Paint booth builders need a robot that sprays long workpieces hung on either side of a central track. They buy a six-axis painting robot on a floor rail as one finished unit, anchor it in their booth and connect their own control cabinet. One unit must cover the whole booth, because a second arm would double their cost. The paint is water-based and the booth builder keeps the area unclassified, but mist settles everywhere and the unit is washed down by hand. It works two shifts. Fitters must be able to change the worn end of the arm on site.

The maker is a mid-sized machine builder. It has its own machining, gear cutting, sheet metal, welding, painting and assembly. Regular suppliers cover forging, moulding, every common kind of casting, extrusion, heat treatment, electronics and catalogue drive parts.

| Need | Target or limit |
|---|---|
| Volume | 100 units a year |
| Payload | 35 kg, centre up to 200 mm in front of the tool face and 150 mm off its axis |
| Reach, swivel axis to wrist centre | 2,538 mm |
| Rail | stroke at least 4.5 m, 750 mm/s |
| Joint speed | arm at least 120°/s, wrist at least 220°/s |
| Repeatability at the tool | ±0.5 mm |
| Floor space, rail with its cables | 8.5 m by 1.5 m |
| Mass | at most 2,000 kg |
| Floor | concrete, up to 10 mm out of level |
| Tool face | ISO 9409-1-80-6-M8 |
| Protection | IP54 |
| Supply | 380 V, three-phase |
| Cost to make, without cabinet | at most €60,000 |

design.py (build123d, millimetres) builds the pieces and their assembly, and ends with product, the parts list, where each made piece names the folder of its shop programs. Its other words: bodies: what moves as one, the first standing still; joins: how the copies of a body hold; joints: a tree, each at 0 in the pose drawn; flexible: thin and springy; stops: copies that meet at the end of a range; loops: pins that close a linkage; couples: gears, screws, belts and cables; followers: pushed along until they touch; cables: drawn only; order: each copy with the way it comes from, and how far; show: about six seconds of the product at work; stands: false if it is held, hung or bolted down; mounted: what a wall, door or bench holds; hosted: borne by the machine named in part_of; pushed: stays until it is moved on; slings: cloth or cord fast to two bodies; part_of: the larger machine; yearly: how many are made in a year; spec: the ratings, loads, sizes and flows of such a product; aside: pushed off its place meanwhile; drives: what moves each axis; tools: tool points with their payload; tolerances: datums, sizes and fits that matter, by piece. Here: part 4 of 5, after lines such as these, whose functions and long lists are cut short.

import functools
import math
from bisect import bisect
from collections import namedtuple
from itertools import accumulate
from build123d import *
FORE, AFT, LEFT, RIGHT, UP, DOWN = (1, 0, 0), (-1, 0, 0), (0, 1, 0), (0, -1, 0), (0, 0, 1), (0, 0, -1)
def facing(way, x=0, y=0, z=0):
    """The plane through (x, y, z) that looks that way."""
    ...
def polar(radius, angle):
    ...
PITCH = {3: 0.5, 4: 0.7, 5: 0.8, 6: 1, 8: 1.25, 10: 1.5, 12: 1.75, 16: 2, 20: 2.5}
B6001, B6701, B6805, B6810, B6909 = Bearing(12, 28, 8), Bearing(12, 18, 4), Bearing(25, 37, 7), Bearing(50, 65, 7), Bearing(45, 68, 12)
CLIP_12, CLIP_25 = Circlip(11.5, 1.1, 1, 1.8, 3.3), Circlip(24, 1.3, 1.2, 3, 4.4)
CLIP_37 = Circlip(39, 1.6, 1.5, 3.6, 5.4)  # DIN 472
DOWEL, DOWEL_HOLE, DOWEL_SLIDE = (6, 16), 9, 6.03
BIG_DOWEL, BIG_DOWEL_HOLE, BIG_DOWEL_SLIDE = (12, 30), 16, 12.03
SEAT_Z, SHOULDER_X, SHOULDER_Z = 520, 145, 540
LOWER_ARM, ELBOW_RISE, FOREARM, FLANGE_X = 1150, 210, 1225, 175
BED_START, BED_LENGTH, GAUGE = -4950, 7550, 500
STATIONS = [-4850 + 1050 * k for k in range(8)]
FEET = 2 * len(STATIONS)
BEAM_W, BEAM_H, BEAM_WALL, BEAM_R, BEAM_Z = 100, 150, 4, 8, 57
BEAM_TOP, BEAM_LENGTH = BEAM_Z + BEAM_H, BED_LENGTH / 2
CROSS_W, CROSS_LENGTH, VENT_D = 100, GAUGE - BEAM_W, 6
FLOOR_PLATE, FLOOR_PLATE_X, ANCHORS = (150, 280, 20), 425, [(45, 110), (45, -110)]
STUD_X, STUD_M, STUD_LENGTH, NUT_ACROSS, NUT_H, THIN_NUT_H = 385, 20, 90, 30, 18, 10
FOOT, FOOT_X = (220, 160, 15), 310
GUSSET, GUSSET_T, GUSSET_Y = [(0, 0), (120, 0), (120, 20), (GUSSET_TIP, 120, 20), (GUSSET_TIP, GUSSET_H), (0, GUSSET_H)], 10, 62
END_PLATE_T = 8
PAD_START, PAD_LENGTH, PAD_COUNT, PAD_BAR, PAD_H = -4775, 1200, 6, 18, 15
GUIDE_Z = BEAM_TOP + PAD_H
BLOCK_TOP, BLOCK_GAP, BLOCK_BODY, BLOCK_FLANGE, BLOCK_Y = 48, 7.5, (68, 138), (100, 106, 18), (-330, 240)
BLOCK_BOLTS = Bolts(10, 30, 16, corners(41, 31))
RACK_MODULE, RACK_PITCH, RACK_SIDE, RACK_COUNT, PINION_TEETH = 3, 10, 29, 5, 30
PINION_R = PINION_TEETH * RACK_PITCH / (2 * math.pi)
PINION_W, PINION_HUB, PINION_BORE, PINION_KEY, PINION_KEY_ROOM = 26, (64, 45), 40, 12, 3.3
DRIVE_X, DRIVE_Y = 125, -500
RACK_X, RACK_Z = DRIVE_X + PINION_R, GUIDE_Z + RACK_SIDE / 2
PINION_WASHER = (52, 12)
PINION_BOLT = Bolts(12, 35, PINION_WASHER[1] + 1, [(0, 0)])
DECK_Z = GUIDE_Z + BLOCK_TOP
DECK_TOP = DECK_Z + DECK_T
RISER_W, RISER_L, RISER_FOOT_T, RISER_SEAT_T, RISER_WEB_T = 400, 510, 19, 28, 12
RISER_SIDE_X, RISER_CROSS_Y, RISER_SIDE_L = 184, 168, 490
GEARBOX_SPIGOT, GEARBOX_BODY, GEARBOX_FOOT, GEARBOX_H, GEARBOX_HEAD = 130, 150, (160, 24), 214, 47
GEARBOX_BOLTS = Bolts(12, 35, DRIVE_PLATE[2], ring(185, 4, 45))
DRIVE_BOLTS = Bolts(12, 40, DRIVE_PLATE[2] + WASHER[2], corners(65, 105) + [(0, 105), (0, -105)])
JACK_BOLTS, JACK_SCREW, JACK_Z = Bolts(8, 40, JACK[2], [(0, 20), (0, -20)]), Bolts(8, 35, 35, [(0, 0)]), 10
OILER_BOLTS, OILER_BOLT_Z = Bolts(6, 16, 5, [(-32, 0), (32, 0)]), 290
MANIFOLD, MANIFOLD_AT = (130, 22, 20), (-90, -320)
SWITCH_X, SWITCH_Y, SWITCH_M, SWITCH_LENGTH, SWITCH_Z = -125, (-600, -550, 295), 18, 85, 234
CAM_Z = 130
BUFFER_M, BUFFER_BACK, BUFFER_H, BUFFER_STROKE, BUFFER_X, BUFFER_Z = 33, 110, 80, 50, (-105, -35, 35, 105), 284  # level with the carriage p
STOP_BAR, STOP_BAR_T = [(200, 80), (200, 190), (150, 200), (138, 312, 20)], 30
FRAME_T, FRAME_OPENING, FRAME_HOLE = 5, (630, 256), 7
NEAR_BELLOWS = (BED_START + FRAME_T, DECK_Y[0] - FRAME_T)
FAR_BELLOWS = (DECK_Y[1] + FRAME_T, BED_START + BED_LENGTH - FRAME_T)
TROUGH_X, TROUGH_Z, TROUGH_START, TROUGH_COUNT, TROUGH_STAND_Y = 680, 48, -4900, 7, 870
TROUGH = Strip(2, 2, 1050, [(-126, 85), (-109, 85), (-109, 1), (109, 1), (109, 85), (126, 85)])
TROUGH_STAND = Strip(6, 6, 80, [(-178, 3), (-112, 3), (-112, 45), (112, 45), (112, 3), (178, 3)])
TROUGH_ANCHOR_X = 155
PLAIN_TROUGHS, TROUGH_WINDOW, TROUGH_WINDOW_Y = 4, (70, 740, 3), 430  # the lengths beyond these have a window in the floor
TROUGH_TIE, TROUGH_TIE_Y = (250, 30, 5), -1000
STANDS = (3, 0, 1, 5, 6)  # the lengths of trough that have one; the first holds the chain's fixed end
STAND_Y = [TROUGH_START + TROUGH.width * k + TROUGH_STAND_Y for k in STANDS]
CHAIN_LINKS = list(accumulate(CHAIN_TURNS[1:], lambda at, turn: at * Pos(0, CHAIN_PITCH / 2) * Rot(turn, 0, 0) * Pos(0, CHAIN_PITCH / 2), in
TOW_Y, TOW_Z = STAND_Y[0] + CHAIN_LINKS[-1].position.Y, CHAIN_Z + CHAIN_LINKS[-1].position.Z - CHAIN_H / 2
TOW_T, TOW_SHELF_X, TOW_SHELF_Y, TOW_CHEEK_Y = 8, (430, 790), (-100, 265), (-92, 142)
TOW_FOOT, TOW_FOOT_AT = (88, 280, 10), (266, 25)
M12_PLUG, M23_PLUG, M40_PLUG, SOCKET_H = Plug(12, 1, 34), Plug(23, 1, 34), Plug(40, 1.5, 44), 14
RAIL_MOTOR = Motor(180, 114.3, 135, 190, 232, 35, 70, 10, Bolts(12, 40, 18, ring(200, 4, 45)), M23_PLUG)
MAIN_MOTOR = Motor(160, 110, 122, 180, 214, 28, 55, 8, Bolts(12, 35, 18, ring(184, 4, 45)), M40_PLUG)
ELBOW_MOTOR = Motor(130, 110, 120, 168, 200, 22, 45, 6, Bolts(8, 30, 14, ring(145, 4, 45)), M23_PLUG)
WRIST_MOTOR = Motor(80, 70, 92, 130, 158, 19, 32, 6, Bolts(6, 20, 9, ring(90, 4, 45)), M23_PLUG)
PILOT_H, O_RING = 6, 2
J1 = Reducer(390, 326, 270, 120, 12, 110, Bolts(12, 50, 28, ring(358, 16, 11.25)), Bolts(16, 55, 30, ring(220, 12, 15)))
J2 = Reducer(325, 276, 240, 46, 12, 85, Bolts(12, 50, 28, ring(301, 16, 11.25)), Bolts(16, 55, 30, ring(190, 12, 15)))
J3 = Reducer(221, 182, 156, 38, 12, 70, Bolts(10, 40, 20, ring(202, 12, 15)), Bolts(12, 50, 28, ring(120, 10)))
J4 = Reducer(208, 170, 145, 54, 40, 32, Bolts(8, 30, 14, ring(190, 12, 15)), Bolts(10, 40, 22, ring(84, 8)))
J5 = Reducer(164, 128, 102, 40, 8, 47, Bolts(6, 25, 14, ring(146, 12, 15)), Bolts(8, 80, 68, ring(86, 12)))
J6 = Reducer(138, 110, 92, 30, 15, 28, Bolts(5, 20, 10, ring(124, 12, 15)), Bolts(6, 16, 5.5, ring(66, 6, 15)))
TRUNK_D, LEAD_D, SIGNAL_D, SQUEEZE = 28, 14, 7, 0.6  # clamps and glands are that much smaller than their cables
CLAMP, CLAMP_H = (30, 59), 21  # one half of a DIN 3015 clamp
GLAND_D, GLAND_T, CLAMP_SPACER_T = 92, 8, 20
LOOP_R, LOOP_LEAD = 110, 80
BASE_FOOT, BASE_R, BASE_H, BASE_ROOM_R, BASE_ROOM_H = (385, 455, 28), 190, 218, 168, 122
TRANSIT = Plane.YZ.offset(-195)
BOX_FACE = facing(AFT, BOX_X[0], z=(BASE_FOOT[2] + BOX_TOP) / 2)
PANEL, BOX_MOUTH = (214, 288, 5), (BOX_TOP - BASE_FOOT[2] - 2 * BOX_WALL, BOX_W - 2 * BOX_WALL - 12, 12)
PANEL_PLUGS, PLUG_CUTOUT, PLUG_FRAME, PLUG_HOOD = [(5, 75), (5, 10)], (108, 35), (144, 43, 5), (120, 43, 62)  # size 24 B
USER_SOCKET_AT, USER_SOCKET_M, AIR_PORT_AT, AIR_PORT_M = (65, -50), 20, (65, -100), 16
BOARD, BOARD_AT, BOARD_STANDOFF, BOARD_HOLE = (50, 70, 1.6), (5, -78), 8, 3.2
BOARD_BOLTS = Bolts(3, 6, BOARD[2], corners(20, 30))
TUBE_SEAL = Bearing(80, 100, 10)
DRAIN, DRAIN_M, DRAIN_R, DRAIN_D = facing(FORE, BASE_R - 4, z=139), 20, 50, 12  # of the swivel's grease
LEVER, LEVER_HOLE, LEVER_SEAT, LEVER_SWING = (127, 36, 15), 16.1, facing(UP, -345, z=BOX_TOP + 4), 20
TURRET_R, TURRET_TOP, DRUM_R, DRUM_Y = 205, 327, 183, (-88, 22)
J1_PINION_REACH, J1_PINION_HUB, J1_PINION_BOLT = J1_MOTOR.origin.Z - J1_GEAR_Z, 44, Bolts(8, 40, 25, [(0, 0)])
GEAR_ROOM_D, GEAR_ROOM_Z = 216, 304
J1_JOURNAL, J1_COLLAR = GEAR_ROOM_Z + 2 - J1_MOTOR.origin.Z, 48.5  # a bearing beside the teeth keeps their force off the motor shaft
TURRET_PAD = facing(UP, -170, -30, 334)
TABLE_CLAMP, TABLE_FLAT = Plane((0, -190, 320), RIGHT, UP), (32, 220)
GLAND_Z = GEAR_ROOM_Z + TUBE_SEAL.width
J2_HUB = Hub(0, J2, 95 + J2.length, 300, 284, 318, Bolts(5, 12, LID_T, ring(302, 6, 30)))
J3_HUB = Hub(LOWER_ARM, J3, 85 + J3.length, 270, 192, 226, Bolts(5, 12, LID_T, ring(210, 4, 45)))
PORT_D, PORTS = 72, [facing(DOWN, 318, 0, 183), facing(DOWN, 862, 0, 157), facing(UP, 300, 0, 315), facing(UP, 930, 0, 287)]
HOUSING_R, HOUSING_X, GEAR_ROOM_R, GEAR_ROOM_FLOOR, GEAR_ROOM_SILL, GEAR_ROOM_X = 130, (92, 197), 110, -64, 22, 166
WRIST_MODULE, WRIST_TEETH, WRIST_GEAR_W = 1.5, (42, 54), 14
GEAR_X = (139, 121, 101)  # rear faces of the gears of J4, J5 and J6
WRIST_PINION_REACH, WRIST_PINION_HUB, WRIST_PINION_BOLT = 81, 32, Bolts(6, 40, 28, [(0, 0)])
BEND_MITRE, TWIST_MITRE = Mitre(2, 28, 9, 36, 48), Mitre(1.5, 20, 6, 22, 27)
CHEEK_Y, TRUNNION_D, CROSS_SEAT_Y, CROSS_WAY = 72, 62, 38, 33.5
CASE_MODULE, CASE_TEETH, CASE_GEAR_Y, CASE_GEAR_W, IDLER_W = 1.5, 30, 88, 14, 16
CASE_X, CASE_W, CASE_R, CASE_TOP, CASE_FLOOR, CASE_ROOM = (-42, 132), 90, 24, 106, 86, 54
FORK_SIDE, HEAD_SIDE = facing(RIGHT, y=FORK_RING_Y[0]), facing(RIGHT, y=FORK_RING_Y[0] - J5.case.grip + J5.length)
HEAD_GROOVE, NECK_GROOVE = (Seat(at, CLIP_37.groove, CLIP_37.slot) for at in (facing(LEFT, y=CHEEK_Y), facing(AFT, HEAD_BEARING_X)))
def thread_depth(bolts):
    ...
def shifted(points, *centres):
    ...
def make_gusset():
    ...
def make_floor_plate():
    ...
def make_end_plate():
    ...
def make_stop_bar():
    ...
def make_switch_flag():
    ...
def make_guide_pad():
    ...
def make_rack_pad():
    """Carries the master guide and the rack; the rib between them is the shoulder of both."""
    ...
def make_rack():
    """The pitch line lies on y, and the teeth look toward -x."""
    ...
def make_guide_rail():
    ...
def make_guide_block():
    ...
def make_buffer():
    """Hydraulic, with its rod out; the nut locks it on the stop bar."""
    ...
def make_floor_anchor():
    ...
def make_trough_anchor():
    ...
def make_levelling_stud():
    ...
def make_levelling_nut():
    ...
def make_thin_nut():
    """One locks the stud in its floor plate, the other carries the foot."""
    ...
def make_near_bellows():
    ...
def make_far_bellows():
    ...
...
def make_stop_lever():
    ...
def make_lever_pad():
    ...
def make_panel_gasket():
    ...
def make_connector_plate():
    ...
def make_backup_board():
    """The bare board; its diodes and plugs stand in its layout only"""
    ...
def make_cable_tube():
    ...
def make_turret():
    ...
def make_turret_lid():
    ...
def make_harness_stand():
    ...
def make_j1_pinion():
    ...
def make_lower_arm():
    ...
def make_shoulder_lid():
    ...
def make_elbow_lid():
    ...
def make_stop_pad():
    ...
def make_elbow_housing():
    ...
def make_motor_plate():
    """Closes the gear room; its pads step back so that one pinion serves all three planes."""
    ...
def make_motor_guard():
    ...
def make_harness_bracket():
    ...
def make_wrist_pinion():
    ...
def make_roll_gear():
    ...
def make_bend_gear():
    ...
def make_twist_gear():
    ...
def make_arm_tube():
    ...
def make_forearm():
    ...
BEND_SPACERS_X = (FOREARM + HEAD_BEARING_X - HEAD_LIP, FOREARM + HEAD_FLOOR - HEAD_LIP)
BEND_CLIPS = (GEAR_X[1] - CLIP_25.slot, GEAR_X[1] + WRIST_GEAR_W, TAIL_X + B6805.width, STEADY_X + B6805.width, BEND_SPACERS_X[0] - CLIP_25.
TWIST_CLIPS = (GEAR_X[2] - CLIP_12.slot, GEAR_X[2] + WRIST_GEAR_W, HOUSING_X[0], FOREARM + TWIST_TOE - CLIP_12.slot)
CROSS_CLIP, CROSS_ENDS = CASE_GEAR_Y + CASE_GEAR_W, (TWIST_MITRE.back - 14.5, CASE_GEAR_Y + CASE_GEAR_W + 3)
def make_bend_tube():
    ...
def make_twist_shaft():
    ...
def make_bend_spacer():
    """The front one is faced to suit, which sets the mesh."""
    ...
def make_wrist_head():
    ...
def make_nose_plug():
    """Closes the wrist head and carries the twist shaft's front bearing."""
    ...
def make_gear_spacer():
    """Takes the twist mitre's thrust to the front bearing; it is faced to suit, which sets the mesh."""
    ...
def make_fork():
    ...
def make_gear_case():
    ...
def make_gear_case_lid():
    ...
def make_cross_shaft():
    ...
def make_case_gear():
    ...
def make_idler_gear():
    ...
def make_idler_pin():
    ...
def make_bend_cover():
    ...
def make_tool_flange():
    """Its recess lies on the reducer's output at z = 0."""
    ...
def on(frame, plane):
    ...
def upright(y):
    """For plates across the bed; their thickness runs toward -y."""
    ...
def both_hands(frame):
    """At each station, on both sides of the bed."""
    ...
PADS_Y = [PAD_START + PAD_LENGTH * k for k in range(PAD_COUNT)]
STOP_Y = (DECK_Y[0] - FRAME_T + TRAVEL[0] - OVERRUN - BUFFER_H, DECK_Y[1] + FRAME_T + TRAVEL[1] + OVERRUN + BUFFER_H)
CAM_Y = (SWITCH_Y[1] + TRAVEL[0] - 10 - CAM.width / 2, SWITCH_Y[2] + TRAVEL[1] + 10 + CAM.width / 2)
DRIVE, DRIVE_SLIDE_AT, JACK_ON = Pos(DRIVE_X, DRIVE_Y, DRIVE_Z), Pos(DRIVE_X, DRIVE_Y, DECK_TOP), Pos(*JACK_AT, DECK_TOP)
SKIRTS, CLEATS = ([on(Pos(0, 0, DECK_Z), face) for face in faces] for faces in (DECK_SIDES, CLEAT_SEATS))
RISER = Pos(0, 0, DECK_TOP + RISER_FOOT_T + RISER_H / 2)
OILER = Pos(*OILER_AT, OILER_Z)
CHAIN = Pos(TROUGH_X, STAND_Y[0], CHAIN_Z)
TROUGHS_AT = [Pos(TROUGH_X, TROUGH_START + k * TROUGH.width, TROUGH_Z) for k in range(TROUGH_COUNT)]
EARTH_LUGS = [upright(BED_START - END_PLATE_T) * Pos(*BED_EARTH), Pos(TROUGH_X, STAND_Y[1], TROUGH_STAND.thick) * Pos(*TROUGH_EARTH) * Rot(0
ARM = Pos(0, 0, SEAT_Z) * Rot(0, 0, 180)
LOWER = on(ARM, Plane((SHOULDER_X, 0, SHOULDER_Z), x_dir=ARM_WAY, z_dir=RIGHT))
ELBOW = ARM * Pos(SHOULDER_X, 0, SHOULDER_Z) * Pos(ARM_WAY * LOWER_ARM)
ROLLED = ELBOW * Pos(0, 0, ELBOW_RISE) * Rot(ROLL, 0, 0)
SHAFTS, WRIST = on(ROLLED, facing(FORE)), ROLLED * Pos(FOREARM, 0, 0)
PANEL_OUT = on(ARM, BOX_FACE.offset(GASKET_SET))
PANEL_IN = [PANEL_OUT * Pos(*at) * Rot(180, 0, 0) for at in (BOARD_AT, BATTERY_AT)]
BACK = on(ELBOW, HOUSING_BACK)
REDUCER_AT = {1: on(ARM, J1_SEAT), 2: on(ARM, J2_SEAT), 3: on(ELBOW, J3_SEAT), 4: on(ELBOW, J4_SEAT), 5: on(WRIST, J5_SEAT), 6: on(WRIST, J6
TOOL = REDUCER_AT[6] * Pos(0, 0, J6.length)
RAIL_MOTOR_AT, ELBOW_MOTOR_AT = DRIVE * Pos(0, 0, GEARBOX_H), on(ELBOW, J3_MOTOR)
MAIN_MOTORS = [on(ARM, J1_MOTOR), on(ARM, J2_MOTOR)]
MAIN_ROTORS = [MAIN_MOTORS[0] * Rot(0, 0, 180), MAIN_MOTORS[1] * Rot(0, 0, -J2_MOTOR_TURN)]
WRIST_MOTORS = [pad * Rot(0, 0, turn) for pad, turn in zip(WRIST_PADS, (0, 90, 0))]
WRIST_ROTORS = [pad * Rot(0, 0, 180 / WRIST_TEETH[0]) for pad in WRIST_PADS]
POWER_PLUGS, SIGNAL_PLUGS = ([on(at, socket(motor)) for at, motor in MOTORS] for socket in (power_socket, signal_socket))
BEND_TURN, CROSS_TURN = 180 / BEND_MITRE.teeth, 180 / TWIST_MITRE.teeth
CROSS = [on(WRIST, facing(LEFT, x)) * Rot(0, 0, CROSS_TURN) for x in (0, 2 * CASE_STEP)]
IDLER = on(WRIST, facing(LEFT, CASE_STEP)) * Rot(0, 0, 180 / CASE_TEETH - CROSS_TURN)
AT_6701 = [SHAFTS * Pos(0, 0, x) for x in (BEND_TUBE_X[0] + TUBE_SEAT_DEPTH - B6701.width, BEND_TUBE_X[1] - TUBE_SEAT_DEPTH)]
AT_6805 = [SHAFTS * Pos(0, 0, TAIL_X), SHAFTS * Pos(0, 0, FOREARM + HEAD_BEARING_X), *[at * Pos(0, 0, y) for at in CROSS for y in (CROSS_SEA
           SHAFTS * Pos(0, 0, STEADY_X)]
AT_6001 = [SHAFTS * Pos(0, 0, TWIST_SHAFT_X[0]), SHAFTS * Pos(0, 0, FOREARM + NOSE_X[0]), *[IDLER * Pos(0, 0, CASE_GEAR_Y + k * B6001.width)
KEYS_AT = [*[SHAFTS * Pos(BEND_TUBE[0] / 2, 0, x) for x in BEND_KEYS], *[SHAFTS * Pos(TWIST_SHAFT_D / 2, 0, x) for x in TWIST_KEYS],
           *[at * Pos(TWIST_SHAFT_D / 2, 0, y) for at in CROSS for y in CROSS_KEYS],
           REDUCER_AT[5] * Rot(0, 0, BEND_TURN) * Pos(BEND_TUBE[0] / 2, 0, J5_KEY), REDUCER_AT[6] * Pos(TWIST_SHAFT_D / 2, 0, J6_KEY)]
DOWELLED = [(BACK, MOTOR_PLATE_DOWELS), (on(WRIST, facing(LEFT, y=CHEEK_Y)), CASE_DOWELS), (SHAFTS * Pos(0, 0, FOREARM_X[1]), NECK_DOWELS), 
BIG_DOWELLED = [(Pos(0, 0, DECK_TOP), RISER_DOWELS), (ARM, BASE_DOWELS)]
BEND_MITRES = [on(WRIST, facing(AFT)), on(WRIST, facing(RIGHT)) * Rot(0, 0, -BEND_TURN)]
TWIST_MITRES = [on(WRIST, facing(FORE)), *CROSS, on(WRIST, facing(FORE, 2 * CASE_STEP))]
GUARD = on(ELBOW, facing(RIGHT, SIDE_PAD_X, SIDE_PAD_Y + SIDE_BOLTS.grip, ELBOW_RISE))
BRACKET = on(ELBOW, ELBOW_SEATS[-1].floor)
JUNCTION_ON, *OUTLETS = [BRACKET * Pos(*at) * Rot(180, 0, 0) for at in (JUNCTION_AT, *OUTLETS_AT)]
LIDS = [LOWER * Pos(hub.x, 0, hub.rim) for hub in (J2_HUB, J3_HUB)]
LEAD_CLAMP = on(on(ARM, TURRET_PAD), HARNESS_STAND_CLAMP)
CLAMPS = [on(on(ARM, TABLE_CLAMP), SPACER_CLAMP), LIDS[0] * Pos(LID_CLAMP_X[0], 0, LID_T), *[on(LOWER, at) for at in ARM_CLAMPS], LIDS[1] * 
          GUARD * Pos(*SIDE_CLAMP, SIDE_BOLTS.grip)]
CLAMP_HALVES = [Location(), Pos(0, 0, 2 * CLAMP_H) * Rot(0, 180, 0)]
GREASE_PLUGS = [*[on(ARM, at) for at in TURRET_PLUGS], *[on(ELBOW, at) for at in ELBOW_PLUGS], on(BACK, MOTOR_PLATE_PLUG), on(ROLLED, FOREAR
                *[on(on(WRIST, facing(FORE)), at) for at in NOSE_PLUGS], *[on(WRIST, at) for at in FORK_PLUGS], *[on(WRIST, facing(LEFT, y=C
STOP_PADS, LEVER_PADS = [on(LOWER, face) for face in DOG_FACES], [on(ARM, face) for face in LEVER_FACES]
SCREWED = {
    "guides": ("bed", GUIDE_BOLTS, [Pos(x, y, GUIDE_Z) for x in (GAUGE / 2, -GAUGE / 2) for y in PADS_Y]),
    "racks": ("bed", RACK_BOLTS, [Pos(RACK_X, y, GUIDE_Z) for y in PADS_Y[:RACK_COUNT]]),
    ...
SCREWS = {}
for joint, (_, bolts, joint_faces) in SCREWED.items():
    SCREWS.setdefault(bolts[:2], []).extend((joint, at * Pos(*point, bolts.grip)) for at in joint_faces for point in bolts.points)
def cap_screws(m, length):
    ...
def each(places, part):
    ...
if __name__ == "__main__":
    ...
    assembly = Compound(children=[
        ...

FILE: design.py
        *each([at for y in (GUSSET_Y, -GUSSET_Y) for at in both_hands(Pos((GAUGE + BEAM_W) / 2, 0, BEAM_Z) * upright(y + GUSSET_T / 2))], make_gusset()),  # Gusset
        *each([upright(BED_START), upright(BED_START + BED_LENGTH + END_PLATE_T)], make_end_plate()),  # End plate
        *each([upright(STOP_Y[0]), upright(STOP_Y[1] + STOP_BAR_T)], make_stop_bar()),  # Stop bar
        *each([Pos(-CROSS_LENGTH / 2, y, CAM_Z) for y in CAM_Y], make_switch_flag()),  # Switch flag
        *each([Pos(GAUGE / 2, y, GUIDE_Z) for y in PADS_Y], make_rack_pad()),  # Rack pad
        *each([Pos(-GAUGE / 2, y, GUIDE_Z) for y in PADS_Y], make_guide_pad()),  # Guide pad
        *each(both_hands(Pos(FLOOR_PLATE_X, 0)), make_floor_plate()),  # Floor plate
        *each([at * Pos(*point) for at in both_hands(Pos(FLOOR_PLATE_X, 0)) for point in ANCHORS], make_floor_anchor()),  # Floor anchor
        *each(both_hands(Pos(STUD_X, 0, STUD_LENGTH)), make_levelling_stud()),  # Levelling stud
        *each([at for z in (FLOOR_PLATE[2], BEAM_Z - FOOT[2] - THIN_NUT_H) for at in both_hands(Pos(STUD_X, 0, z))], make_thin_nut()),  # Thin nut
        *each(both_hands(Pos(STUD_X, 0, BEAM_Z)), make_levelling_nut()),  # Levelling nut
        *each([Pos(x, PAD_START, GUIDE_Z) for x in (GAUGE / 2, -GAUGE / 2)], make_guide_rail()),  # Guide rail
        *each([Pos(*at, GUIDE_Z) for at in BLOCKS_AT], make_guide_block()),  # Guide block
        *each([Pos(RACK_X, y, RACK_Z) for y in PADS_Y[:RACK_COUNT]], make_rack()),  # Rack
        *each([facing(way, x, y, BUFFER_Z).location for way, y in zip((LEFT, RIGHT), STOP_Y) for x in BUFFER_X], make_buffer()),  # Buffer
        *each([upright(y) for start, end in (NEAR_BELLOWS, FAR_BELLOWS) for y in (start, end + FRAME_T)], make_bellows_frame()),  # Bellows frame
        Pos(0, NEAR_BELLOWS[0]) * make_near_bellows(),  # Near bellows-1
        Pos(0, FAR_BELLOWS[0]) * make_far_bellows(),  # Far bellows-1
        *each([Pos(TROUGH_X, y) for y in STAND_Y], make_trough_stand()),  # Trough stand
        *each([Pos(TROUGH_X + x, y) for y in STAND_Y for x in (TROUGH_ANCHOR_X, -TROUGH_ANCHOR_X)], make_trough_anchor()),  # Trough anchor
        *each(TROUGHS_AT[:PLAIN_TROUGHS], make_trough()),  # Trough
        *each(TROUGHS_AT[PLAIN_TROUGHS:], make_slotted_trough()),  # Slotted trough
        Pos(TROUGH_X, TROUGH_TIE_Y, TROUGH_Z + TROUGH.path[0][1] + TROUGH.thick / 2) * make_trough_tie(),  # Trough tie-1
        CHAIN * make_cable_chain(),  # Cable chain-1
        Pos(0, 0, DECK_Z) * make_carriage_plate(),  # Carriage plate-1
        *each(SKIRTS, make_side_skirt()),  # Side skirt
        *each(CLEATS, make_bellows_cleat()),  # Bellows cleat
        Pos(0, 0, DECK_TOP) * make_riser_foot(),  # Riser foot-1
        *each([on(RISER, Plane.YZ.offset(x - RISER_WEB_T / 2)) for x in (RISER_SIDE_X, -RISER_SIDE_X)], make_riser_side()),  # Riser side
        *each([RISER * upright(y + RISER_WEB_T / 2) for y in (RISER_CROSS_Y, -RISER_CROSS_Y)], make_riser_cross()),  # Riser cross
        *each([on(RISER * Pos(-RISER_WEB_T / 2, side * (RISER_SIDE_L + RISER_WEB_T + 2 * RISER_CROSS_Y) / 4), Plane.YZ) for side in (1, -1)], make_riser_rib()),  # Riser rib
        Pos(0, 0, SEAT_Z - RISER_SEAT_T) * make_riser_seat(),  # Riser seat-1
        Pos(*TOW_FOOT_AT, DECK_TOP) * make_tow_foot(),  # Tow foot-1
        *each([Pos(0, 0, DECK_TOP + TOW_FOOT[2]) * upright(y + TOW_T / 2) for y in TOW_CHEEK_Y], make_tow_cheek()),  # Tow cheek
        Pos(0, 0, TOW_Z - TOW_T) * make_tow_shelf(),  # Tow shelf-1
        DRIVE_SLIDE_AT * make_drive_plate(),  # Drive plate-1
        *each([DRIVE * Pos(*at) for at in DRIVE_BOLTS.points], make_washer()),  # Washer
        JACK_ON * make_jack_block(),  # Jack block-1
        on(JACK_ON, JACK_BACK) * make_jack_nut(),  # Jack nut-1
        DRIVE * make_rail_gearbox(),  # Rail gearbox-1
        DRIVE * make_rail_gearbox_output(),  # Rail gearbox output-1
        DRIVE * make_rail_gearbox_input(),  # Rail gearbox input-1
        Pos(DRIVE_X, DRIVE_Y, RACK_Z) * make_rail_pinion(),  # Rail pinion-1
        Pos(DRIVE_X, DRIVE_Y, RACK_Z - PINION_W / 2 - PINION_WASHER[1]) * make_pinion_end_disc(),  # Pinion end disc-1
        RAIL_MOTOR_AT * make_rail_motor_stator(),  # Rail motor stator-1
        RAIL_MOTOR_AT * make_rail_motor_rotor(),  # Rail motor rotor-1
        RAIL_MOTOR_AT * make_rail_motor_brake(),  # Rail motor brake-1
        RAIL_MOTOR_AT * make_rail_motor_encoder(),  # Rail motor encoder-1
        Pos(*OILER_STAND_AT, DECK_TOP) * make_oiler_stand(),  # Oiler stand-1
        OILER * make_oiler_pump(),  # Oiler pump-1
        OILER * make_oiler_tank(),  # Oiler tank-1
        Pos(*MANIFOLD_AT, DECK_TOP) * make_oil_manifold(),  # Oil manifold-1
        *each([Pos(SWITCH_X, y, SWITCH_Z) for y in SWITCH_Y], make_limit_switch()),  # Limit switch
        ARM * make_base(),  # Base-1
        ARM * make_cable_tube(),  # Cable tube-1
        on(ARM, facing(DOWN, z=BASE_ROOM_H)) * make_grommet(),  # Grommet-1
        on(ARM, TRANSIT) * make_base_gland(),  # Base gland-1
        on(ARM, DRAIN) * make_drain_plug(),  # Drain plug-1
        on(ARM, LEVER_SEAT) * make_stop_lever(),  # Stop lever-1
        on(ARM, LEVER_SEAT) * make_shoulder_screw(),  # Shoulder screw-1
        *each(LEVER_PADS, make_lever_pad()),  # Lever pad
        on(ARM, BOX_FACE) * make_panel_gasket(),  # Panel gasket-1
        PANEL_OUT * make_connector_plate(),  # Connector plate-1
        *each([PANEL_OUT * Pos(*at, PANEL[2]) for at in PANEL_PLUGS], make_base_socket()),  # Base socket
        *each([PANEL_OUT * Pos(*at, PANEL[2] + 24) for at in PANEL_PLUGS], make_base_plug()),  # Base plug
        *each([PANEL_OUT * Pos(*USER_SOCKET_AT, PANEL[2]), OUTLETS[0]], make_user_socket()),  # User socket
        *each([PANEL_OUT * Pos(*AIR_PORT_AT, PANEL[2]), OUTLETS[1]], make_air_port()),  # Air port
        *each([PANEL_IN[0] * Pos(*at) for at in BOARD_BOLTS.points], make_standoff()),  # Standoff
        PANEL_IN[0] * Pos(0, 0, BOARD_STANDOFF) * make_backup_board(),  # Backup board-1
        PANEL_IN[1] * make_backup_cells(),  # Backup cells-1
        REDUCER_AT[1] * make_j1_reducer_case(),  # J1 reducer case-1
        REDUCER_AT[1] * make_j1_reducer_output(),  # J1 reducer output-1
        REDUCER_AT[1] * make_j1_reducer_input(),  # J1 reducer input-1
        ARM * make_turret(),  # Turret-1
        ARM * Pos(0, 0, GEAR_ROOM_Z) * shaft_seal(TUBE_SEAL),  # Tube seal-1
        ARM * Pos(0, 0, GLAND_Z) * make_turret_gland(),  # Turret gland-1
        on(ARM, facing(LEFT, y=DRUM_Y[1])) * make_turret_lid(),  # Turret lid-1
        on(ARM, TURRET_PAD) * make_harness_stand(),  # Harness stand-1
        *each(MAIN_MOTORS, make_main_motor_stator()),  # Main motor stator
        *each(MAIN_ROTORS, make_main_motor_rotor()),  # Main motor rotor
        *each(MAIN_MOTORS, make_main_motor_brake()),  # Main motor brake
        *each(MAIN_MOTORS, make_main_motor_encoder()),  # Main motor encoder
        MAIN_ROTORS[0] * make_j1_pinion(),  # J1 pinion-1
        REDUCER_AT[2] * make_j2_reducer_case(),  # J2 reducer case-1
        LOWER * Pos(0, 0, J2_HUB.face - J2.length) * make_j2_reducer_output(),  # J2 reducer output-1
        REDUCER_AT[2] * make_j2_reducer_input(),  # J2 reducer input-1
        LOWER * make_lower_arm(),  # Lower arm-1
        LIDS[0] * make_shoulder_lid(),  # Shoulder lid-1
        LIDS[1] * make_elbow_lid(),  # Elbow lid-1
        *each([on(LOWER, at) for at in PORTS], make_port_cap()),  # Port cap

        *each(STOP_PADS, make_stop_pad()),  # Stop pad
        REDUCER_AT[3] * make_j3_reducer_case(),  # J3 reducer case-1
        LOWER * Pos(LOWER_ARM, 0, J3_HUB.face - J3.length) * make_j3_reducer_output(),  # J3 reducer output-1
        REDUCER_AT[3] * make_j3_reducer_input(),  # J3 reducer input-1
        ELBOW * make_elbow_housing(),  # Elbow housing-1
        ELBOW_MOTOR_AT * make_elbow_motor_stator(),  # Elbow motor stator-1
        ELBOW_MOTOR_AT * Rot(0, 0, 180) * make_elbow_motor_rotor(),  # Elbow motor rotor-1
        ELBOW_MOTOR_AT * make_elbow_motor_brake(),  # Elbow motor brake-1
        ELBOW_MOTOR_AT * make_elbow_motor_encoder(),  # Elbow motor encoder-1
        BACK * make_motor_plate(),  # Motor plate-1
        *each(WRIST_MOTORS, make_wrist_motor_stator()),  # Wrist motor stator
        *each(WRIST_ROTORS, make_wrist_motor_rotor()),  # Wrist motor rotor
        *each(WRIST_MOTORS, make_wrist_motor_brake()),  # Wrist motor brake
        *each(WRIST_MOTORS, make_wrist_motor_encoder()),  # Wrist motor encoder
        *each(WRIST_ROTORS, make_wrist_pinion()),  # Wrist pinion
        GUARD * make_motor_guard(),  # Motor guard-1
        BRACKET * make_harness_bracket(),  # Harness bracket-1
        JUNCTION_ON * make_harness_junction(),  # Harness junction-1
        REDUCER_AT[4] * make_j4_reducer_case(),  # J4 reducer case-1
        SHAFTS * Pos(0, 0, HOUSING_X[1]) * make_j4_reducer_output(),  # J4 reducer output-1
        REDUCER_AT[4] * make_j4_reducer_input(),  # J4 reducer input-1
        REDUCER_AT[4] * Pos(0, 0, GEAR_X[0] - HOUSING_X[1]) * make_roll_gear(),  # Roll gear-1
        SHAFTS * Pos(0, 0, GEAR_X[1]) * make_bend_gear(),  # Bend gear-1
        SHAFTS * Pos(0, 0, GEAR_X[2]) * make_twist_gear(),  # Twist gear-1
        ROLLED * make_arm_tube(),  # Arm tube-1
        ROLLED * make_forearm(),  # Forearm-1
        SHAFTS * make_bend_tube(),  # Bend tube-1
        SHAFTS * make_twist_shaft(),  # Twist shaft-1
        *each([SHAFTS * Pos(0, 0, x) for x in BEND_SPACERS_X], make_bend_spacer()),  # Bend spacer
        WRIST * make_wrist_head(),  # Wrist head-1
        on(WRIST, facing(FORE)) * make_nose_plug(),  # Nose plug-1
        on(WRIST, facing(FORE)) * make_gear_spacer(),  # Gear spacer-1
        *each(BEND_MITRES, make_bend_bevel_gear()),  # Bend bevel gear
        BEND_MITRES[1] * Pos(0, 0, BEND_MITRE.back) * make_bend_shim(),  # Bend shim-1
        *each(TWIST_MITRES, make_twist_bevel_gear()),  # Twist bevel gear
        *each([at * Pos(0, 0, TWIST_MITRE.back) for at in TWIST_MITRES[1:]], make_twist_shim()),  # Twist shim
        REDUCER_AT[5] * make_j5_reducer_case(),  # J5 reducer case-1
        REDUCER_AT[5] * make_j5_reducer_output(),  # J5 reducer output-1
        REDUCER_AT[5] * Rot(0, 0, BEND_TURN) * make_j5_reducer_input(),  # J5 reducer input-1
        WRIST * make_fork(),  # Fork-1
        on(WRIST, FORK_SIDE) * make_bend_cover(),  # Bend cover-1
        WRIST * make_gear_case(),  # Gear case-1
        on(WRIST, facing(LEFT, y=CASE_TOP)) * make_gear_case_lid(),  # Gear case lid-1
        *each(CROSS, make_cross_shaft()),  # Cross shaft
        *each([at * Pos(0, 0, CASE_GEAR_Y) for at in CROSS], make_case_gear()),  # Case gear
        IDLER * make_idler_pin(),  # Idler pin-1
        IDLER * Pos(0, 0, CASE_GEAR_Y) * make_idler_gear(),  # Idler gear-1
        CROSS[0] * Pos(0, 0, CHEEK_Y) * make_wrist_seal(),  # Wrist seal-1
        *each([on(WRIST, groove.floor.offset(0.05)) for groove in (HEAD_GROOVE, NECK_GROOVE)], bore_circlip(CLIP_37)),  # Circlip 37
        REDUCER_AT[6] * make_j6_reducer_case(),  # J6 reducer case-1
        REDUCER_AT[6] * make_j6_reducer_output(),  # J6 reducer output-1
        REDUCER_AT[6] * make_j6_reducer_input(),  # J6 reducer input-1
        TOOL * make_tool_flange(),  # Tool flange-1
        *each(AT_6805, bearing_ring(B6805, False)),  # Bearing 6805 inner
        *each(AT_6805, bearing_ring(B6805, True)),  # Bearing 6805 outer
        *each(AT_6001, bearing_ring(B6001, False)),  # Bearing 6001 inner
        *each(AT_6001, bearing_ring(B6001, True)),  # Bearing 6001 outer
        *each(AT_6701, bearing_ring(B6701, False)),  # Bearing 6701 inner
        *each(AT_6701, bearing_ring(B6701, True)),  # Bearing 6701 outer
        CROSS[0] * Pos(0, 0, CHEEK_Y) * bearing_ring(B6810, False),  # Bearing 6810 inner-1
        CROSS[0] * Pos(0, 0, CHEEK_Y) * bearing_ring(B6810, True),  # Bearing 6810 outer-1
        MAIN_MOTORS[0] * Pos(0, 0, J1_JOURNAL) * bearing_ring(B6909, False),  # Bearing 6909 inner-1
        MAIN_MOTORS[0] * Pos(0, 0, J1_JOURNAL) * bearing_ring(B6909, True),  # Bearing 6909 outer-1
        *each(KEYS_AT, make_key()),  # Key
        *each([SHAFTS * Pos(0, 0, x + 0.05) for x in BEND_CLIPS], circlip(CLIP_25)),  # Circlip 25
        *each([*[SHAFTS * Pos(0, 0, x + 0.05) for x in TWIST_CLIPS], *[at * Pos(0, 0, CROSS_CLIP + 0.05) for at in CROSS]], circlip(CLIP_12)),  # Circlip 12
        *each([at * Pos(*point, -DOWEL[1] / 2) for at, points in DOWELLED for point in points], dowel(*DOWEL)),  # Dowel
        *each([at * Pos(*point, -BIG_DOWEL[1] / 2) for at, points in BIG_DOWELLED for point in points], dowel(*BIG_DOWEL)),  # Large dowel
        *each([at * Pos(0, 0, -PILOT_H / 2) for at in (*MAIN_MOTORS, ELBOW_MOTOR_AT)], o_ring(MAIN_MOTOR.pilot)),  # Large O ring
        *each([at * Pos(0, 0, -PILOT_H / 2) for at in WRIST_MOTORS], o_ring(WRIST_MOTOR.pilot)),  # Small O ring
        *each(POWER_PLUGS[:1] + POWER_PLUGS[3:], make_power_plug()),  # Power plug
        *each(POWER_PLUGS[1:3], make_main_power_plug()),  # Main power plug
        *each(SIGNAL_PLUGS, make_signal_plug()),  # Signal plug
        *each(EARTH_LUGS, make_earth_lug()),  # Earth lug
        *each([at * half for at in CLAMPS for half in CLAMP_HALVES], make_harness_clamp()),  # Harness clamp
        *each([LEAD_CLAMP * half for half in CLAMP_HALVES], make_lead_clamp()),  # Lead clamp
        on(ARM, TABLE_CLAMP) * make_clamp_spacer(),  # Clamp spacer-1
        *each(GREASE_PLUGS, make_grease_plug()),  # Grease plug
        *cap_screws(3, 6),  # Screw M3x6
        *cap_screws(4, 10),  # Screw M4x10
        *cap_screws(4, 12),  # Screw M4x12
        *cap_screws(5, 12),  # Screw M5x12
        *cap_screws(5, 16),  # Screw M5x16
        *cap_screws(5, 20),  # Screw M5x20
        *cap_screws(6, 10),  # Screw M6x10
        *cap_screws(6, 16),  # Screw M6x16
        *cap_screws(6, 20),  # Screw M6x20
        *cap_screws(6, 25),  # Screw M6x25
        *cap_screws(6, 30),  # Screw M6x30
        *cap_screws(6, 40),  # Screw M6x40
        *cap_screws(6, 50),  # Screw M6x50
        *cap_screws(8, 30),  # Screw M8x30
        *cap_screws(8, 35),  # Screw M8x35
        *cap_screws(8, 40),  # Screw M8x40
        *cap_screws(8, 80),  # Screw M8x80
        *cap_screws(10, 30),  # Screw M10x30
        *cap_screws(10, 40),  # Screw M10x40
        *cap_screws(12, 35),  # Screw M12x35
        *cap_screws(12, 40),  # Screw M12x40
        *cap_screws(12, 50),  # Screw M12x50
        *cap_screws(16, 45),  # Screw M16x45
        *cap_screws(16, 55),  # Screw M16x55
        *cap_screws(20, 30),  # Screw M20x30
        *cap_screws(20, 50),  # Screw M20x50
    ])


# ---- Words for the product
BLUE, ORANGE, WHITE, BLACK, OXIDE = "#1562c4 paint", "#e2502a paint", "#e4e4e0 paint", "#18181a paint", "#7a4636 paint"
STEEL, CAST_ALUMINIUM, GEAR_STEEL = "mild steel S235", "aluminium A356", "case-hardening steel 16MnCr5"


def copies(name, last, first=1):
    return [f"{name}-{k}" for k in range(first, last + 1)]


def one(*names):
    return [f"{name}-1" for name in names]


def beam_at(y, side):
    return f"Beam-{1 + side + 2 * (y > BED_START + BEAM_LENGTH)}"


def screws_of(*joints):
    return [f"Screw M{m}x{length}-{k + 1}" for (m, length), places in SCREWS.items() for k, (joint, _) in enumerate(places) if joint in joints]


def screws_where(joint, test):
    places = [at for name, at in SCREWS[SCREWED[joint][1][:2]] if name == joint]
    return [screw for screw, at in zip(screws_of(joint), places) if test(at.position)]


def under_block(at):
    return any(abs(at.Y - y) < BLOCK_BODY[1] / 2 + 20 for y in BLOCK_Y)


def motor_parts(name, k=1, parts=("stator", "brake", "encoder")):
    return [f"{name} motor {part}-{k}" for part in parts]


def whole_motor(name, k=1):
    return motor_parts(name, k, ("stator", "rotor", "brake", "encoder"))


def whole_reducer(k):
    return one(*[f"J{k} reducer {part}" for part in ("case", "output", "input")])


def whole_bearing(size, k):
    return [f"Bearing {size} {part}-{k}" for part in ("inner", "outer")]


def point(frame, *xyz):
    return tuple((frame * Pos(*xyz)).position if xyz else frame.position)


def way(frame, direction=UP):
    return tuple(round(v, 9) for v in (frame * Pos(*direction)).position - frame.position)


def made(material, finish, *names):
    return {name: {"folder": name.lower().replace(" ", "_"), "material": material, "finish": finish} for name in names}


def bought(name, material, finish, grams, *threads):
    return {"bought": name, "material": material, "finish": finish, "grams": grams, "threads": [thread for some in threads for thread in some]}


def tapped(face, bolts, depth=0):
    return [{"male": False, "d": bolts.m, "pitch": PITCH[bolts.m], "from": point(face.location, *at), "to": point(face.location, *at, -(depth or thread_depth(bolts)))} for at in bolts.points]


def thread(d, pitch, length, face=Plane.XY, male=True):
    return [{"male": male, "d": d, "pitch": pitch, "from": point(face.location), "to": point(face.location, 0, 0, length)}]


def servo(name, motor, title, grams, end_screw=None):
    return {
        f"{name} motor stator": bought(title, "steel", BLACK, grams[0]),
        f"{name} motor rotor": bought(title, "steel", "bright steel", grams[1], tapped(facing(DOWN, z=-motor.reach), end_screw) if end_screw else []),
        f"{name} motor brake": bought(title, "steel", BLACK, grams[2], thread(motor.plug.m, motor.plug.pitch, SOCKET_H, power_socket(motor))),
        f"{name} motor encoder": bought(title, "aluminium", BLACK, grams[3], thread(M12_PLUG.m, M12_PLUG.pitch, SOCKET_H, signal_socket(motor))),
    }


def reducer(k, unit, title, grams):
    return {
        f"J{k} reducer case": bought(title, "alloy steel", BLUE, grams[0]),
        f"J{k} reducer output": bought(title, "alloy steel", "ground steel", grams[1], tapped(facing(UP, z=unit.length), unit.out)),
        f"J{k} reducer input": bought(title, "alloy steel", "bright steel", grams[2]),
    }


def bored(seats, position=0.04):
    """Bands and true positions of the bores and spigots that fit."""
    features = [{"at": point(seat.floor.location, 0, 0, seat.height / 3), "d": seat.boss or seat.d, "position": position,
                 "size": seat.band or ("h8" if seat.boss else "H7" if seat.d <= 100 else "H8")} for seat in seats if seat.fit or seat.band]
    return {"general": "ISO 2768-mK", "features": features}


def hinge(name, carrier, moves, frame, limits=None):
    return {"name": name, "type": "hinge", "on": carrier, "moves": moves, "at": point(frame), "axis": way(frame), **({"range": limits} if limits else {})}


def spinner(name, carrier, frame):
    return hinge(name, carrier, name, frame)


def couple(follows, drive, ratio, follower, driver, **more):
    return {"follows": follows, "drive": drive, "ratio": ratio, "between": [follower, driver], **more}


def put(names, frame=Location(), direction=UP, travel=300):
    return {"put": [names] if isinstance(names, str) else names, "from": way(frame, direction), "travel": travel}


def screw_in(*joints):
    return [put(screws_of(joint), SCREWED[joint][2][0], travel=SCREWED[joint][1].length + 20) for joint in joints]


def screw_in_sideways(joint):
    """For screws that are carried in under an overhang."""
    return [{"put": screws_where(joint, lambda at: at.Y * side > 0), "path": [[0, 0, SCREWED[joint][1].length + 5], [0, side * 60, 0], [0, 0, 1500]]} for side in (1, -1)]


def clamp_on(*numbers):
    return [put(f"Harness clamp-{2 * k + half}", CLAMPS[k - 1], travel=60) for k in numbers for half in (-1, 0)]


def plug_in(*numbers):
    return [put(f"Grease plug-{k}", GREASE_PLUGS[k - 1], travel=40) for k in numbers]


def group(name, first, *steps):
    return {"group": name, "steps": [{"put": [first] if isinstance(first, str) else first}, *steps]}


def via(carrier, frame, *points):
    return [[carrier, point(frame, *at)] for at in points]


def into(carrier, plug, length=M23_PLUG.length):
    return [[carrier, point(plug, 0, 0, length), way(plug, DOWN)]]


def through(carrier, clamp):
    return [[carrier, point(clamp, x, 0, CLAMP_H), way(clamp, FORE)] for x in (-CLAMP[0] / 2, CLAMP[0] / 2)]


def laid_round(carrier, frame, d, *points, then=(), radius=0):
    """Straight runs between the points, joined by bends of over three diameters' radius."""
    path, radius = [Vector(point(frame, *at)) for at in points] + [Vector(at) for at in then], radius or 3 * d + 2
    runs = [(b - a).normalized() for a, b in zip(path, path[1:])]
    marks = [(path[0], runs[0])]
    for corner, before, after in zip(path[1:], runs, runs[1:]):
        turn, inward = before.get_angle(after), (after - before * before.dot(after)).normalized()
        centre, steps = corner + (inward - before * math.tan(math.radians(turn / 2))) * radius, math.ceil(turn / 30)
        for cos, sin in (polar(1, turn * k / steps) for k in range(steps + 1)):
            marks.append((centre + (before * sin - inward * cos) * radius, before * cos + inward * sin))
    return [[carrier, tuple(at), tuple(run)] for at, run in [*marks, (path[-1], runs[-1])]]


def free_loop(carrier, clamp, *points):
    """The harness's slack between two holds; the bend next to this clamp of the lower arm moves with it."""
    marks = laid_round(carrier, Location(), TRUNK_D, *points, radius=LOOP_R)[1:-1]
    return [["lower arm" if math.dist(at, point(clamp)) < 2 * LOOP_LEAD else carrier, at, run] for _, at, run in marks]


def in_line(clamp, *runs):
    return [point(clamp, x, 0, CLAMP_H) for x in runs]


def cable(d, *stretches, finish="black rubber"):
    return {"d": d, "finish": finish, "through": [at for stretch in stretches for at in stretch]}


def feed(x, d):
    """Along the trough and through the chain."""
    floor = TROUGH_Z + TROUGH.thick + d / 2 + 1
    lying = [(TROUGH_X + x + sway, y, floor) for y, sway in ((TROUGH_START, 0), (-3900, -12), (-3100, 8), (-2300, -10), (-1300, 0))]
    return via("bed", Location(), *lying) + [["carriage", point(CHAIN * link, x, 0, 0), way(link, LEFT)] for link in (CHAIN_LINKS[0], *CHAIN_LINKS[12:18], CHAIN_LINKS[-1])]


def up_the_swivel(strand):
    """From a socket of the base through its gland and into the cable tube."""
    (socket, high), (y, z), (u, v) = strand.socket, strand.transit, [0.85 * size for size in strand.gland]
    start = [["carriage", point(PANEL_OUT, high, PANEL_PLUGS[socket][1], PANEL[2] - 14), way(PANEL_OUT, DOWN)]]
    return start + laid_round("carriage", ARM, strand.d, (TRANSIT.origin.X + GLAND_T / 2, y, z), (u, v, z), (u, v, 180))


def motor_lead(strand, plug, size, *points):
    """Up the swivel, and over the turret to a plug of J1 or J2."""
    ends = [point(plug, 0, 0, size.length + run) for run in (62, 0)]
    return cable(strand.d, up_the_swivel(strand), laid_round("turret", ARM, strand.d, (*strand.gland, GLAND_Z), (*strand.gland, points[0][2]), *points, then=ends))


def from_break_out(*points):
    return via("elbow", ELBOW, (60, 113, 85), *points)


# Set with retaining compound on the two long shafts
ON_BEND_TUBE = ["Bend bevel gear-1", *copies("Bearing 6805 inner", 2), "Bearing 6805 inner-7", *copies("Bearing 6701 outer", 2)]
ON_TWIST_SHAFT = ["Twist bevel gear-1", *copies("Bearing 6001 inner", 2)]
TROUGHS = copies("Trough", PLAIN_TROUGHS) + copies("Slotted trough", TROUGH_COUNT - PLAIN_TROUGHS)
BODIES = {
    "bed": one("Beam"),
    "carriage": [*one("Carriage plate", "Riser foot", "Riser seat", "Tow foot", "Tow shelf", "Rail gearbox", "Oiler stand", "Oiler pump", "Oiler tank", "Oil manifold", "Near bellows",
                      "Far bellows", "Cable chain", "Base", "Cable tube", "Connector plate", "User socket", "Air port", "Backup board", "Backup cells", "J1 reducer output", "Power plug", "Signal plug",
                      "Drive plate", "Jack block", "Jack nut", "Grommet", "Base gland", "Drain plug", "Shoulder screw", "Panel gasket"),
                 *[copy for name in ("Riser side", "Riser cross", "Riser rib", "Tow cheek", "Base socket", "Base plug", "Side skirt", "Lever pad") for copy in copies(name, 2)],
                 *copies("Guide block", 4), *copies("Bellows frame", 3, 2), *copies("Limit switch", 3), *copies("Standoff", 4), "Earth lug-3", *motor_parts("Rail"),
                 *copies("Bellows cleat", 6), *copies("Washer", 6), *copies("Large dowel", 4)],
    "stop lever": one("Stop lever"),
    "turret": [*one("Turret", "J1 reducer case", "J2 reducer case", "Tube seal", "Turret lid", "Harness stand", "Turret gland", "Clamp spacer", "Bearing 6909 outer"), *motor_parts("Main"), *motor_parts("Main", 2),
               *copies("Large O ring", 2), *copies("Main power plug", 2), *copies("Signal plug", 3, 2), *copies("Grease plug", 4), *copies("Harness clamp", 2), *copies("Lead clamp", 2)],
    "lower arm": [*one("Lower arm", "J2 reducer output", "J3 reducer output", "Shoulder lid", "Elbow lid"), *copies("Port cap", 4), *copies("Stop pad", 4), *copies("Harness clamp", 10, 3)],
    "elbow": [*one("Elbow housing", "J3 reducer case", "J4 reducer case", "Motor plate", "Motor guard", "Harness bracket", "Harness junction", "Bearing 6001 outer"), *motor_parts("Elbow"),
              *[copy for k in (1, 2, 3) for copy in motor_parts("Wrist", k)], "Large O ring-3", *copies("Small O ring", 3), *copies("Power plug", 5, 2), *copies("Signal plug", 7, 4),
              *copies("Harness clamp", 12, 11), "User socket-2", "Air port-2", *copies("Grease plug", 8, 5), *copies("Dowel", 2)],
    "forearm": [*one("Forearm", "Arm tube", "J4 reducer output", "Wrist head", "Nose plug", "J5 reducer output", "Bearing 6810 inner", "Wrist seal"),
                *copies("Bearing 6805 outer", 4), "Bearing 6805 outer-7", "Bearing 6001 outer-2", *copies("Circlip 37", 2), *copies("Dowel", 6, 5), *copies("Grease plug", 11, 9)],
    "wrist": [*one("Fork", "J5 reducer case", "Bend cover", "Gear case", "Gear case lid", "Idler pin", "J6 reducer case", "Bearing 6810 outer"),
              *copies("Bearing 6805 outer", 6, 5), *copies("Bearing 6001 inner", 4, 3), *copies("Dowel", 4, 3), *copies("Grease plug", 15, 12)],
    "flange": ["Tool flange-1", "J6 reducer output-1", "Dowel-7"],
    "rail pinion": one("Rail pinion", "Rail gearbox output", "Pinion end disc"),
    "rail rotor": one("Rail motor rotor", "Rail gearbox input"),
    "J1 centre gear": one("J1 reducer input"),
    "J1 rotor": one("Main motor rotor", "J1 pinion", "Bearing 6909 inner"),
    "J2 rotor": ["Main motor rotor-2", "J2 reducer input-1"],
    "J3 rotor": one("Elbow motor rotor", "J3 reducer input"),
    **{f"J{k + 3} rotor": [f"Wrist motor rotor-{k}", f"Wrist pinion-{k}"] for k in (1, 2, 3)},
    "J4 input": one("J4 reducer input", "Roll gear"),
    "J5 input": ["J5 reducer input-1", "Bend bevel gear-2", "Bend shim-1", "Key-9"],
    "bend gear": one("Bend gear"),
    "bend tube": ["Bend tube-1", *ON_BEND_TUBE, *copies("Key", 2), *copies("Circlip 25", 5), *copies("Bend spacer", 2)],
    "twist gear": one("Twist gear"),
    "twist shaft": ["Twist shaft-1", *ON_TWIST_SHAFT, "Gear spacer-1", *copies("Key", 4, 3), *copies("Circlip 12", 4), *copies("Bearing 6701 inner", 2)],
    "head gear": one("Case gear"),
    "head shaft": ["Cross shaft-1", "Twist bevel gear-2", "Twist shim-1", "Circlip 12-5", *copies("Key", 6, 5), *copies("Bearing 6805 inner", 4, 3)],
    "fork shaft": ["Cross shaft-2", "Twist bevel gear-3", "Twist shim-2", "Circlip 12-6", "Case gear-2", *copies("Key", 8, 7), *copies("Bearing 6805 inner", 6, 5)],
    "idler": ["Idler gear-1", *copies("Bearing 6001 outer", 4, 3)],
    "J6 input": ["J6 reducer input-1", "Twist bevel gear-4", "Twist shim-3", "Key-10"],
}

# MAG fillet welds; the lengths of beam and trough are butt welded, and the trough is plug welded to its stands
WELDS = [
    *zip(copies("Beam", 2), copies("Beam", 4, 3)),
    *[(f"{name}-{k + 1}", beam_at(y, side)) for name, places, sides in [
        ("Cross member", STATIONS, (0, 1)), ("End plate", STOP_Y, (0, 1)), ("Stop bar", STOP_Y, (0, 1)), ("Rack pad", PADS_Y, (0,)), ("Guide pad", PADS_Y, (1,)), ("Switch flag", CAM_Y, (1,))]
      for k, y in enumerate(places) for side in sides],
    *[(f"Foot-{k + 1}", beam_at(STATIONS[k // 2], k % 2)) for k in range(FEET)],
    *[(f"Gusset-{k + 1}", other) for k in range(2 * FEET) for other in (beam_at(STATIONS[k % FEET // 2], k % 2), f"Foot-{k % FEET + 1}")],
    *zip(TROUGHS, TROUGHS[1:]), ("Trough tie-1", TROUGHS[STANDS[0]]),
    *zip(copies("Trough stand", len(STANDS)), [TROUGHS[k] for k in STANDS]),
    *[(f"Riser {web}-{k}", other) for web in ("side", "cross", "rib") for k in (1, 2) for other in one("Riser foot", "Riser seat")],
    *[(cheek, other) for cheek in copies("Tow cheek", 2) for other in one("Tow foot", "Tow shelf")],
]
PRESSED = [
    one("Cable tube", "Base"), one("Tube seal", "Turret"), one("Wrist seal", "Wrist head"), one("Nose plug", "Wrist head"), one("Idler pin", "Gear case"),
    *[(name, "Lower arm-1") for name in copies("Port cap", 4)],
    one("Grommet", "Cable tube"), one("Turret gland", "Turret"), one("Base gland", "Base"), one("Rail pinion", "Rail gearbox output"),
    *zip(copies("Base plug", 2), copies("Base socket", 2)),  # pushed on, and latched by the sockets' levers
    *zip(copies("Dowel", 7), one("Elbow housing", "Elbow housing", "Fork", "Fork", "Forearm", "Forearm", "J6 reducer output")),
    *zip(copies("Large dowel", 4), one("Carriage plate", "Carriage plate", "Riser seat", "Riser seat")),
    one("Roll gear", "J4 reducer input"), ("Bend bevel gear-2", "J5 reducer input-1"), ("Twist bevel gear-4", "J6 reducer input-1"),
    *[(name, BODIES[shaft][0]) for shaft in ("head shaft", "fork shaft") for name in BODIES[shaft] if name.startswith(("Twist bevel", "Bearing"))],
    *zip(copies("Bearing 6805 outer", 6, 2), one("Wrist head", "Wrist head", "Wrist head", "Fork", "Fork")),
    *zip(copies("Bearing 6001 outer", 4, 2), one("Nose plug", "Idler gear", "Idler gear")),
    *[(name, "Idler pin-1") for name in copies("Bearing 6001 inner", 4, 3)],
    one("Bearing 6810 inner", "Wrist head"), one("Bearing 6909 inner", "J1 pinion"),
]
NIPPLES = [(x, y + math.copysign(BLOCK_BODY[1] / 2, y), DECK_Z - 12) for y in BLOCK_Y for x in (-GAUGE / 2, GAUGE / 2)]
OIL_LINES = [  # outlet of the manifold, way over the carriage, end
    (-40, [(-190, -370, 370)], NIPPLES[0]),
    (24, [(0, -325, 385), (220, -345, 370)], NIPPLES[1]),
    (-8, [(-150, -310, 385), (-240, -230, 315), (-245, 200, 310), (-250, 290, 340)], NIPPLES[2]),
    (8, [(-20, -305, 395), (190, -280, 320), (211, -200, 305), (211, 200, 305), (235, 290, 340)], NIPPLES[3]),
    (40, [(-15, -385, 368)], (*shifted([polar(PINION_R + RACK_MODULE + 3, 150)], (DRIVE_X, DRIVE_Y))[0], RACK_Z + 8)),
]
SPUR = WRIST_TEETH[1] / WRIST_TEETH[0]

product = {
    "name": "Six-axis painting robot arm on a seventh-axis floor rail",
    "yearly": 100,
    # The maker ages the A356 to T6, relieves the iron and the weldments of stress, and sets the lids and flanges of the grease rooms on liquid gasket
    "pieces": {
        **made(STEEL, WHITE, "Beam", "Cross member", "Foot", "Gusset", "End plate", "Stop bar", "Switch flag", "Rack pad", "Guide pad"),
        **made(STEEL, OXIDE, "Floor plate"),
        **made(STEEL, ORANGE, "Trough stand", "Trough", "Carriage plate", "Riser foot", "Riser side", "Riser cross", "Riser rib", "Riser seat", "Tow foot", "Tow cheek", "Tow shelf", "Oiler stand",
               "Slotted trough", "Trough tie", "Side skirt", "Drive plate", "Jack block"),
        **made(STEEL, BLACK, "Bellows frame", "Turret lid", "Harness stand", "Motor guard", "Harness bracket", "Bellows cleat", "Clamp spacer"),
        **made(STEEL, BLUE, "Connector plate", "Shoulder lid", "Elbow lid"),
        **made(STEEL, "zinc steel", "Pinion end disc"),
        **made("steel C45", "bright steel", "Rack", "Tool flange", "Twist shaft", "Gear spacer", "Bend spacer"),
        **made("alloy steel 42CrMo4", BLUE, "Stop lever"),
        **made("structural steel S355", "bright steel", "Cable tube", "Bend tube"),
        **made(GEAR_STEEL, "bright steel", "Rail pinion", "J1 pinion", "Wrist pinion", "Roll gear", "Bend gear", "Twist gear", "Case gear", "Idler gear"),
        **made("alloy steel 42CrMo4", "bright steel", "Cross shaft", "Idler pin"),
        **made("cast iron", BLUE, "Base"),
        **made("ductile iron", BLUE, "Turret", "Lower arm"),
        **made(CAST_ALUMINIUM, BLUE, "Elbow housing", "Motor plate", "Arm tube", "Forearm", "Wrist head", "Fork", "Gear case"),
        **made("aluminium 6061-T6", BLUE, "Nose plug", "Bend cover", "Gear case lid"),
        **made("rubber NBR", "black rubber", "Stop pad", "Lever pad", "Turret gland", "Base gland", "Panel gasket"),
        **made("FR4", "green", "Backup board"),
        **servo("Rail", RAIL_MOTOR, "AC servo motor 3 kW 380 V, 19 N m at 1500 rpm, 180 frame, with 24 V brake 35 N m and absolute encoder", (11000, 5500, 3000, 400)),
        **servo("Main", MAIN_MOTOR, "AC servo motor 4 kW 380 V, 25.5 N m at 21 A, 4500 rpm top speed, 160 frame, with 24 V brake 35 N m and absolute encoder", (11500, 5000, 3000, 400), J1_PINION_BOLT),
        **servo("Elbow", ELBOW_MOTOR, "AC servo motor 2 kW 380 V, 12.7 N m at 10.6 A, 4500 rpm top speed, 130 frame, with 24 V brake 16 N m and absolute encoder", (6500, 3200, 1800, 300)),
        **servo("Wrist", WRIST_MOTOR, "AC servo motor 1 kW 380 V, 3.2 N m at 3.2 A, 5000 rpm top speed, 80 frame, with 24 V brake 3.2 N m and absolute encoder", (2000, 950, 600, 120), WRIST_PINION_BOLT),
        **reducer(1, J1, "hollow cycloidal reducer 260C with centre gear, 36 to 1, 2550 N m, main bearings 12700 N m", (24000, 38000, 5500)),
        **reducer(2, J2, "two-stage cycloidal reducer, 171 to 1, 3700 N m, main bearings 7050 N m", (15500, 30500, 1000)),
        **reducer(3, J3, "two-stage cycloidal reducer 125N, 141 to 1, 1225 N m, main bearings 3430 N m", (5500, 10500, 600)),
        **reducer(4, J4, "hollow cycloidal reducer 170, 80 to 1, 490 N m, main bearings 2700 N m", (6000, 6700, 900)),
        **reducer(5, J5, "strain wave reducer, flat unit 40, 80 to 1, 206 N m, crossed roller bearing 850 N m", (2300, 2200, 450)),
        **reducer(6, J6, "strain wave reducer, high-torque unit 32, 50 to 1, 99 N m, crossed roller bearing 310 N m", (1100, 1700, 200)),
        **{name: bought("planetary gearbox, size 150, 10 to 1, 450 N m, 3 arcmin", "alloy steel", "bright steel", grams, *threads) for name, grams, threads in [
            ("Rail gearbox", 12000, [tapped(facing(DOWN), GEARBOX_BOLTS, GEARBOX_FOOT[1]), tapped(facing(UP, z=GEARBOX_H), RAIL_MOTOR.bolts)]),
            ("Rail gearbox output", 6500, [tapped(GEARBOX_TIP, PINION_BOLT)]), ("Rail gearbox input", 1500, [])]},
        # Each guide comes in two butted lengths
        **{name: bought("profile rail 35 with long flanged blocks, 7200 long, 60.2 kN", "bearing steel", "ground steel", grams, threads) for name, grams, threads in [
            ("Guide rail", 45400, []), ("Guide block", 2060, tapped(facing(UP, z=BLOCK_TOP), BLOCK_BOLTS, BLOCK_FLANGE[2]))]},
        "Bend bevel gear": bought("hardened and ground zerol mitre gear, module 2, 28 teeth, bore 25 H7 with keyway", "case-hardened steel", "blackened steel", 160),
        "Twist bevel gear": bought("hardened and ground zerol mitre gear, module 1.5, 20 teeth, bore 12 H7 with keyway", "case-hardened steel", "blackened steel", 40),
        **{f"Bearing {size} {part}": {"bought": f"BEARING {size}"} for size in (6805, 6001) for part in ("inner", "outer")},
        **{f"Bearing 6701 {part}": bought("sealed thin section bearing 12 x 18 x 4, radial, 0.93 kN", "bearing steel", "ground steel", 1.5) for part in ("inner", "outer")},
        **{f"Bearing 6810 {part}": bought("thin section bearing 50 x 65 x 7, radial, 6.1 kN", "bearing steel", "ground steel", 26) for part in ("inner", "outer")},
        **{f"Bearing 6909 {part}": bought("deep groove ball bearing 45 x 68 x 12, radial, 14 kN", "bearing steel", "ground steel", 65) for part in ("inner", "outer")},
        "Near bellows": bought("pleated way cover 700 x 180, 90 folds, closes to 550, opens to 6000, near side", "fabric", "#101012 plastic", 7000),
        "Far bellows": bought("pleated way cover 700 x 180, 90 folds, closes to 550, opens to 6000, far side", "fabric", "#101012 plastic", 7000),
        "Cable chain": bought("open cable chain 204 x 80, pitch 175, bend radius 280, 24 links", "PA6-GF30", "black plastic", 16000),

        "Buffer": bought("hydraulic shock absorber M33 x 1.5, stroke 50, 310 J, for an effective mass of 300 to 750 kg, with lock nut", "steel", "blackened steel", 600, thread(BUFFER_M, 1.5, -STOP_BAR_T)),
        "Floor anchor": {**bought("concrete anchor bolt M16 with washer and nut", "steel", "blackened steel", 150, thread(16, PITCH[16], FLOOR_PLATE[2])), "hosted": True},
        "Trough anchor": {**bought("concrete anchor bolt M10 with washer and nut", "steel", "blackened steel", 35, thread(10, PITCH[10], TROUGH_STAND.thick)), "hosted": True},
        "Levelling stud": {"bought": f"ROD M{STUD_M}x{STUD_LENGTH}"},
        "Levelling nut": {"bought": f"ISO4032 M{STUD_M}"},
        "Thin nut": {"bought": f"ISO4035 M{STUD_M}"},
        "Jack nut": {"bought": f"ISO4032 M{JACK_SCREW.m}"},
        "Washer": {"bought": f"ISO7089 M{DRIVE_BOLTS.m}"},
        "Oiler pump": bought("electric oil lubricator 24 V 20 W, 1.5 l", "aluminium", "#c9c8c2 paint", 2200, tapped(OILER_BACK, OILER_BOLTS)),
        "Oiler tank": bought("electric oil lubricator 24 V 20 W, 1.5 l", "PA6", "clear", 260),
        "Oil manifold": bought("metering oil distributor, one inlet and five outlets", "brass", "brass", 420),
        "Limit switch": bought("inductive proximity switch M18, 24 V, 8 mm, with lock nut", "brass", "nickel", 90, thread(SWITCH_M, 1, DECK_TOP - SWITCH_Z)),
        "Base socket": bought("heavy-duty rectangular connector 24 B, keyed bulkhead socket, 500 V 70 A", "aluminium", "grey paint", 280),
        "Base plug": bought("heavy-duty rectangular connector 24 B, keyed hood with gland, 500 V 70 A", "aluminium", "grey paint", 380),
        "User socket": bought("circular panel socket M20, 17 pins", "brass", "nickel", 40, thread(USER_SOCKET_M, 1, -10)),
        "Air port": bought("bulkhead air union M16, 3/8 inch", "brass", "nickel", 30, thread(AIR_PORT_M, 1, -10)),
        "Standoff": bought("hexagon standoff M3 x 8, male and female", "brass", "brass", 2, thread(3, PITCH[3], -5), thread(3, PITCH[3], -6, facing(UP, z=BOARD_STANDOFF), False)),
        "Backup cells": bought("encoder backup pack, primary cells 3.6 V, with plug", "ABS", "black plastic", 45),
        "Power plug": bought("keyed motor plug M23, 6 pins, 630 V 30 A", "zinc", "dark grey paint", 90, thread(*M23_PLUG[:2], SOCKET_H + 1, male=False)),
        "Main power plug": bought("keyed motor plug M40, 6 pins, 630 V 70 A", "zinc", "dark grey paint", 260, thread(*M40_PLUG[:2], SOCKET_H + 1, male=False)),
        "Signal plug": bought("keyed encoder plug M12, 8 pins", "zinc", "nickel", 25, thread(*M12_PLUG[:2], SOCKET_H + 1, male=False)),
        "Harness clamp": bought("half of a ribbed cable clamp DIN 3015 for 28 mm", "PP", "black plastic", 18),
        "Lead clamp": bought("half of a ribbed twin cable clamp for 14 and 7 mm", "PP", "black plastic", 22),
        "Harness junction": bought("bulkhead multi-port harness connector", "aluminium", "aluminium", 120),
        "Earth lug": bought("ring terminal M6 for 6 mm2, between a contact washer and a spring washer", "copper", "nickel", 5),
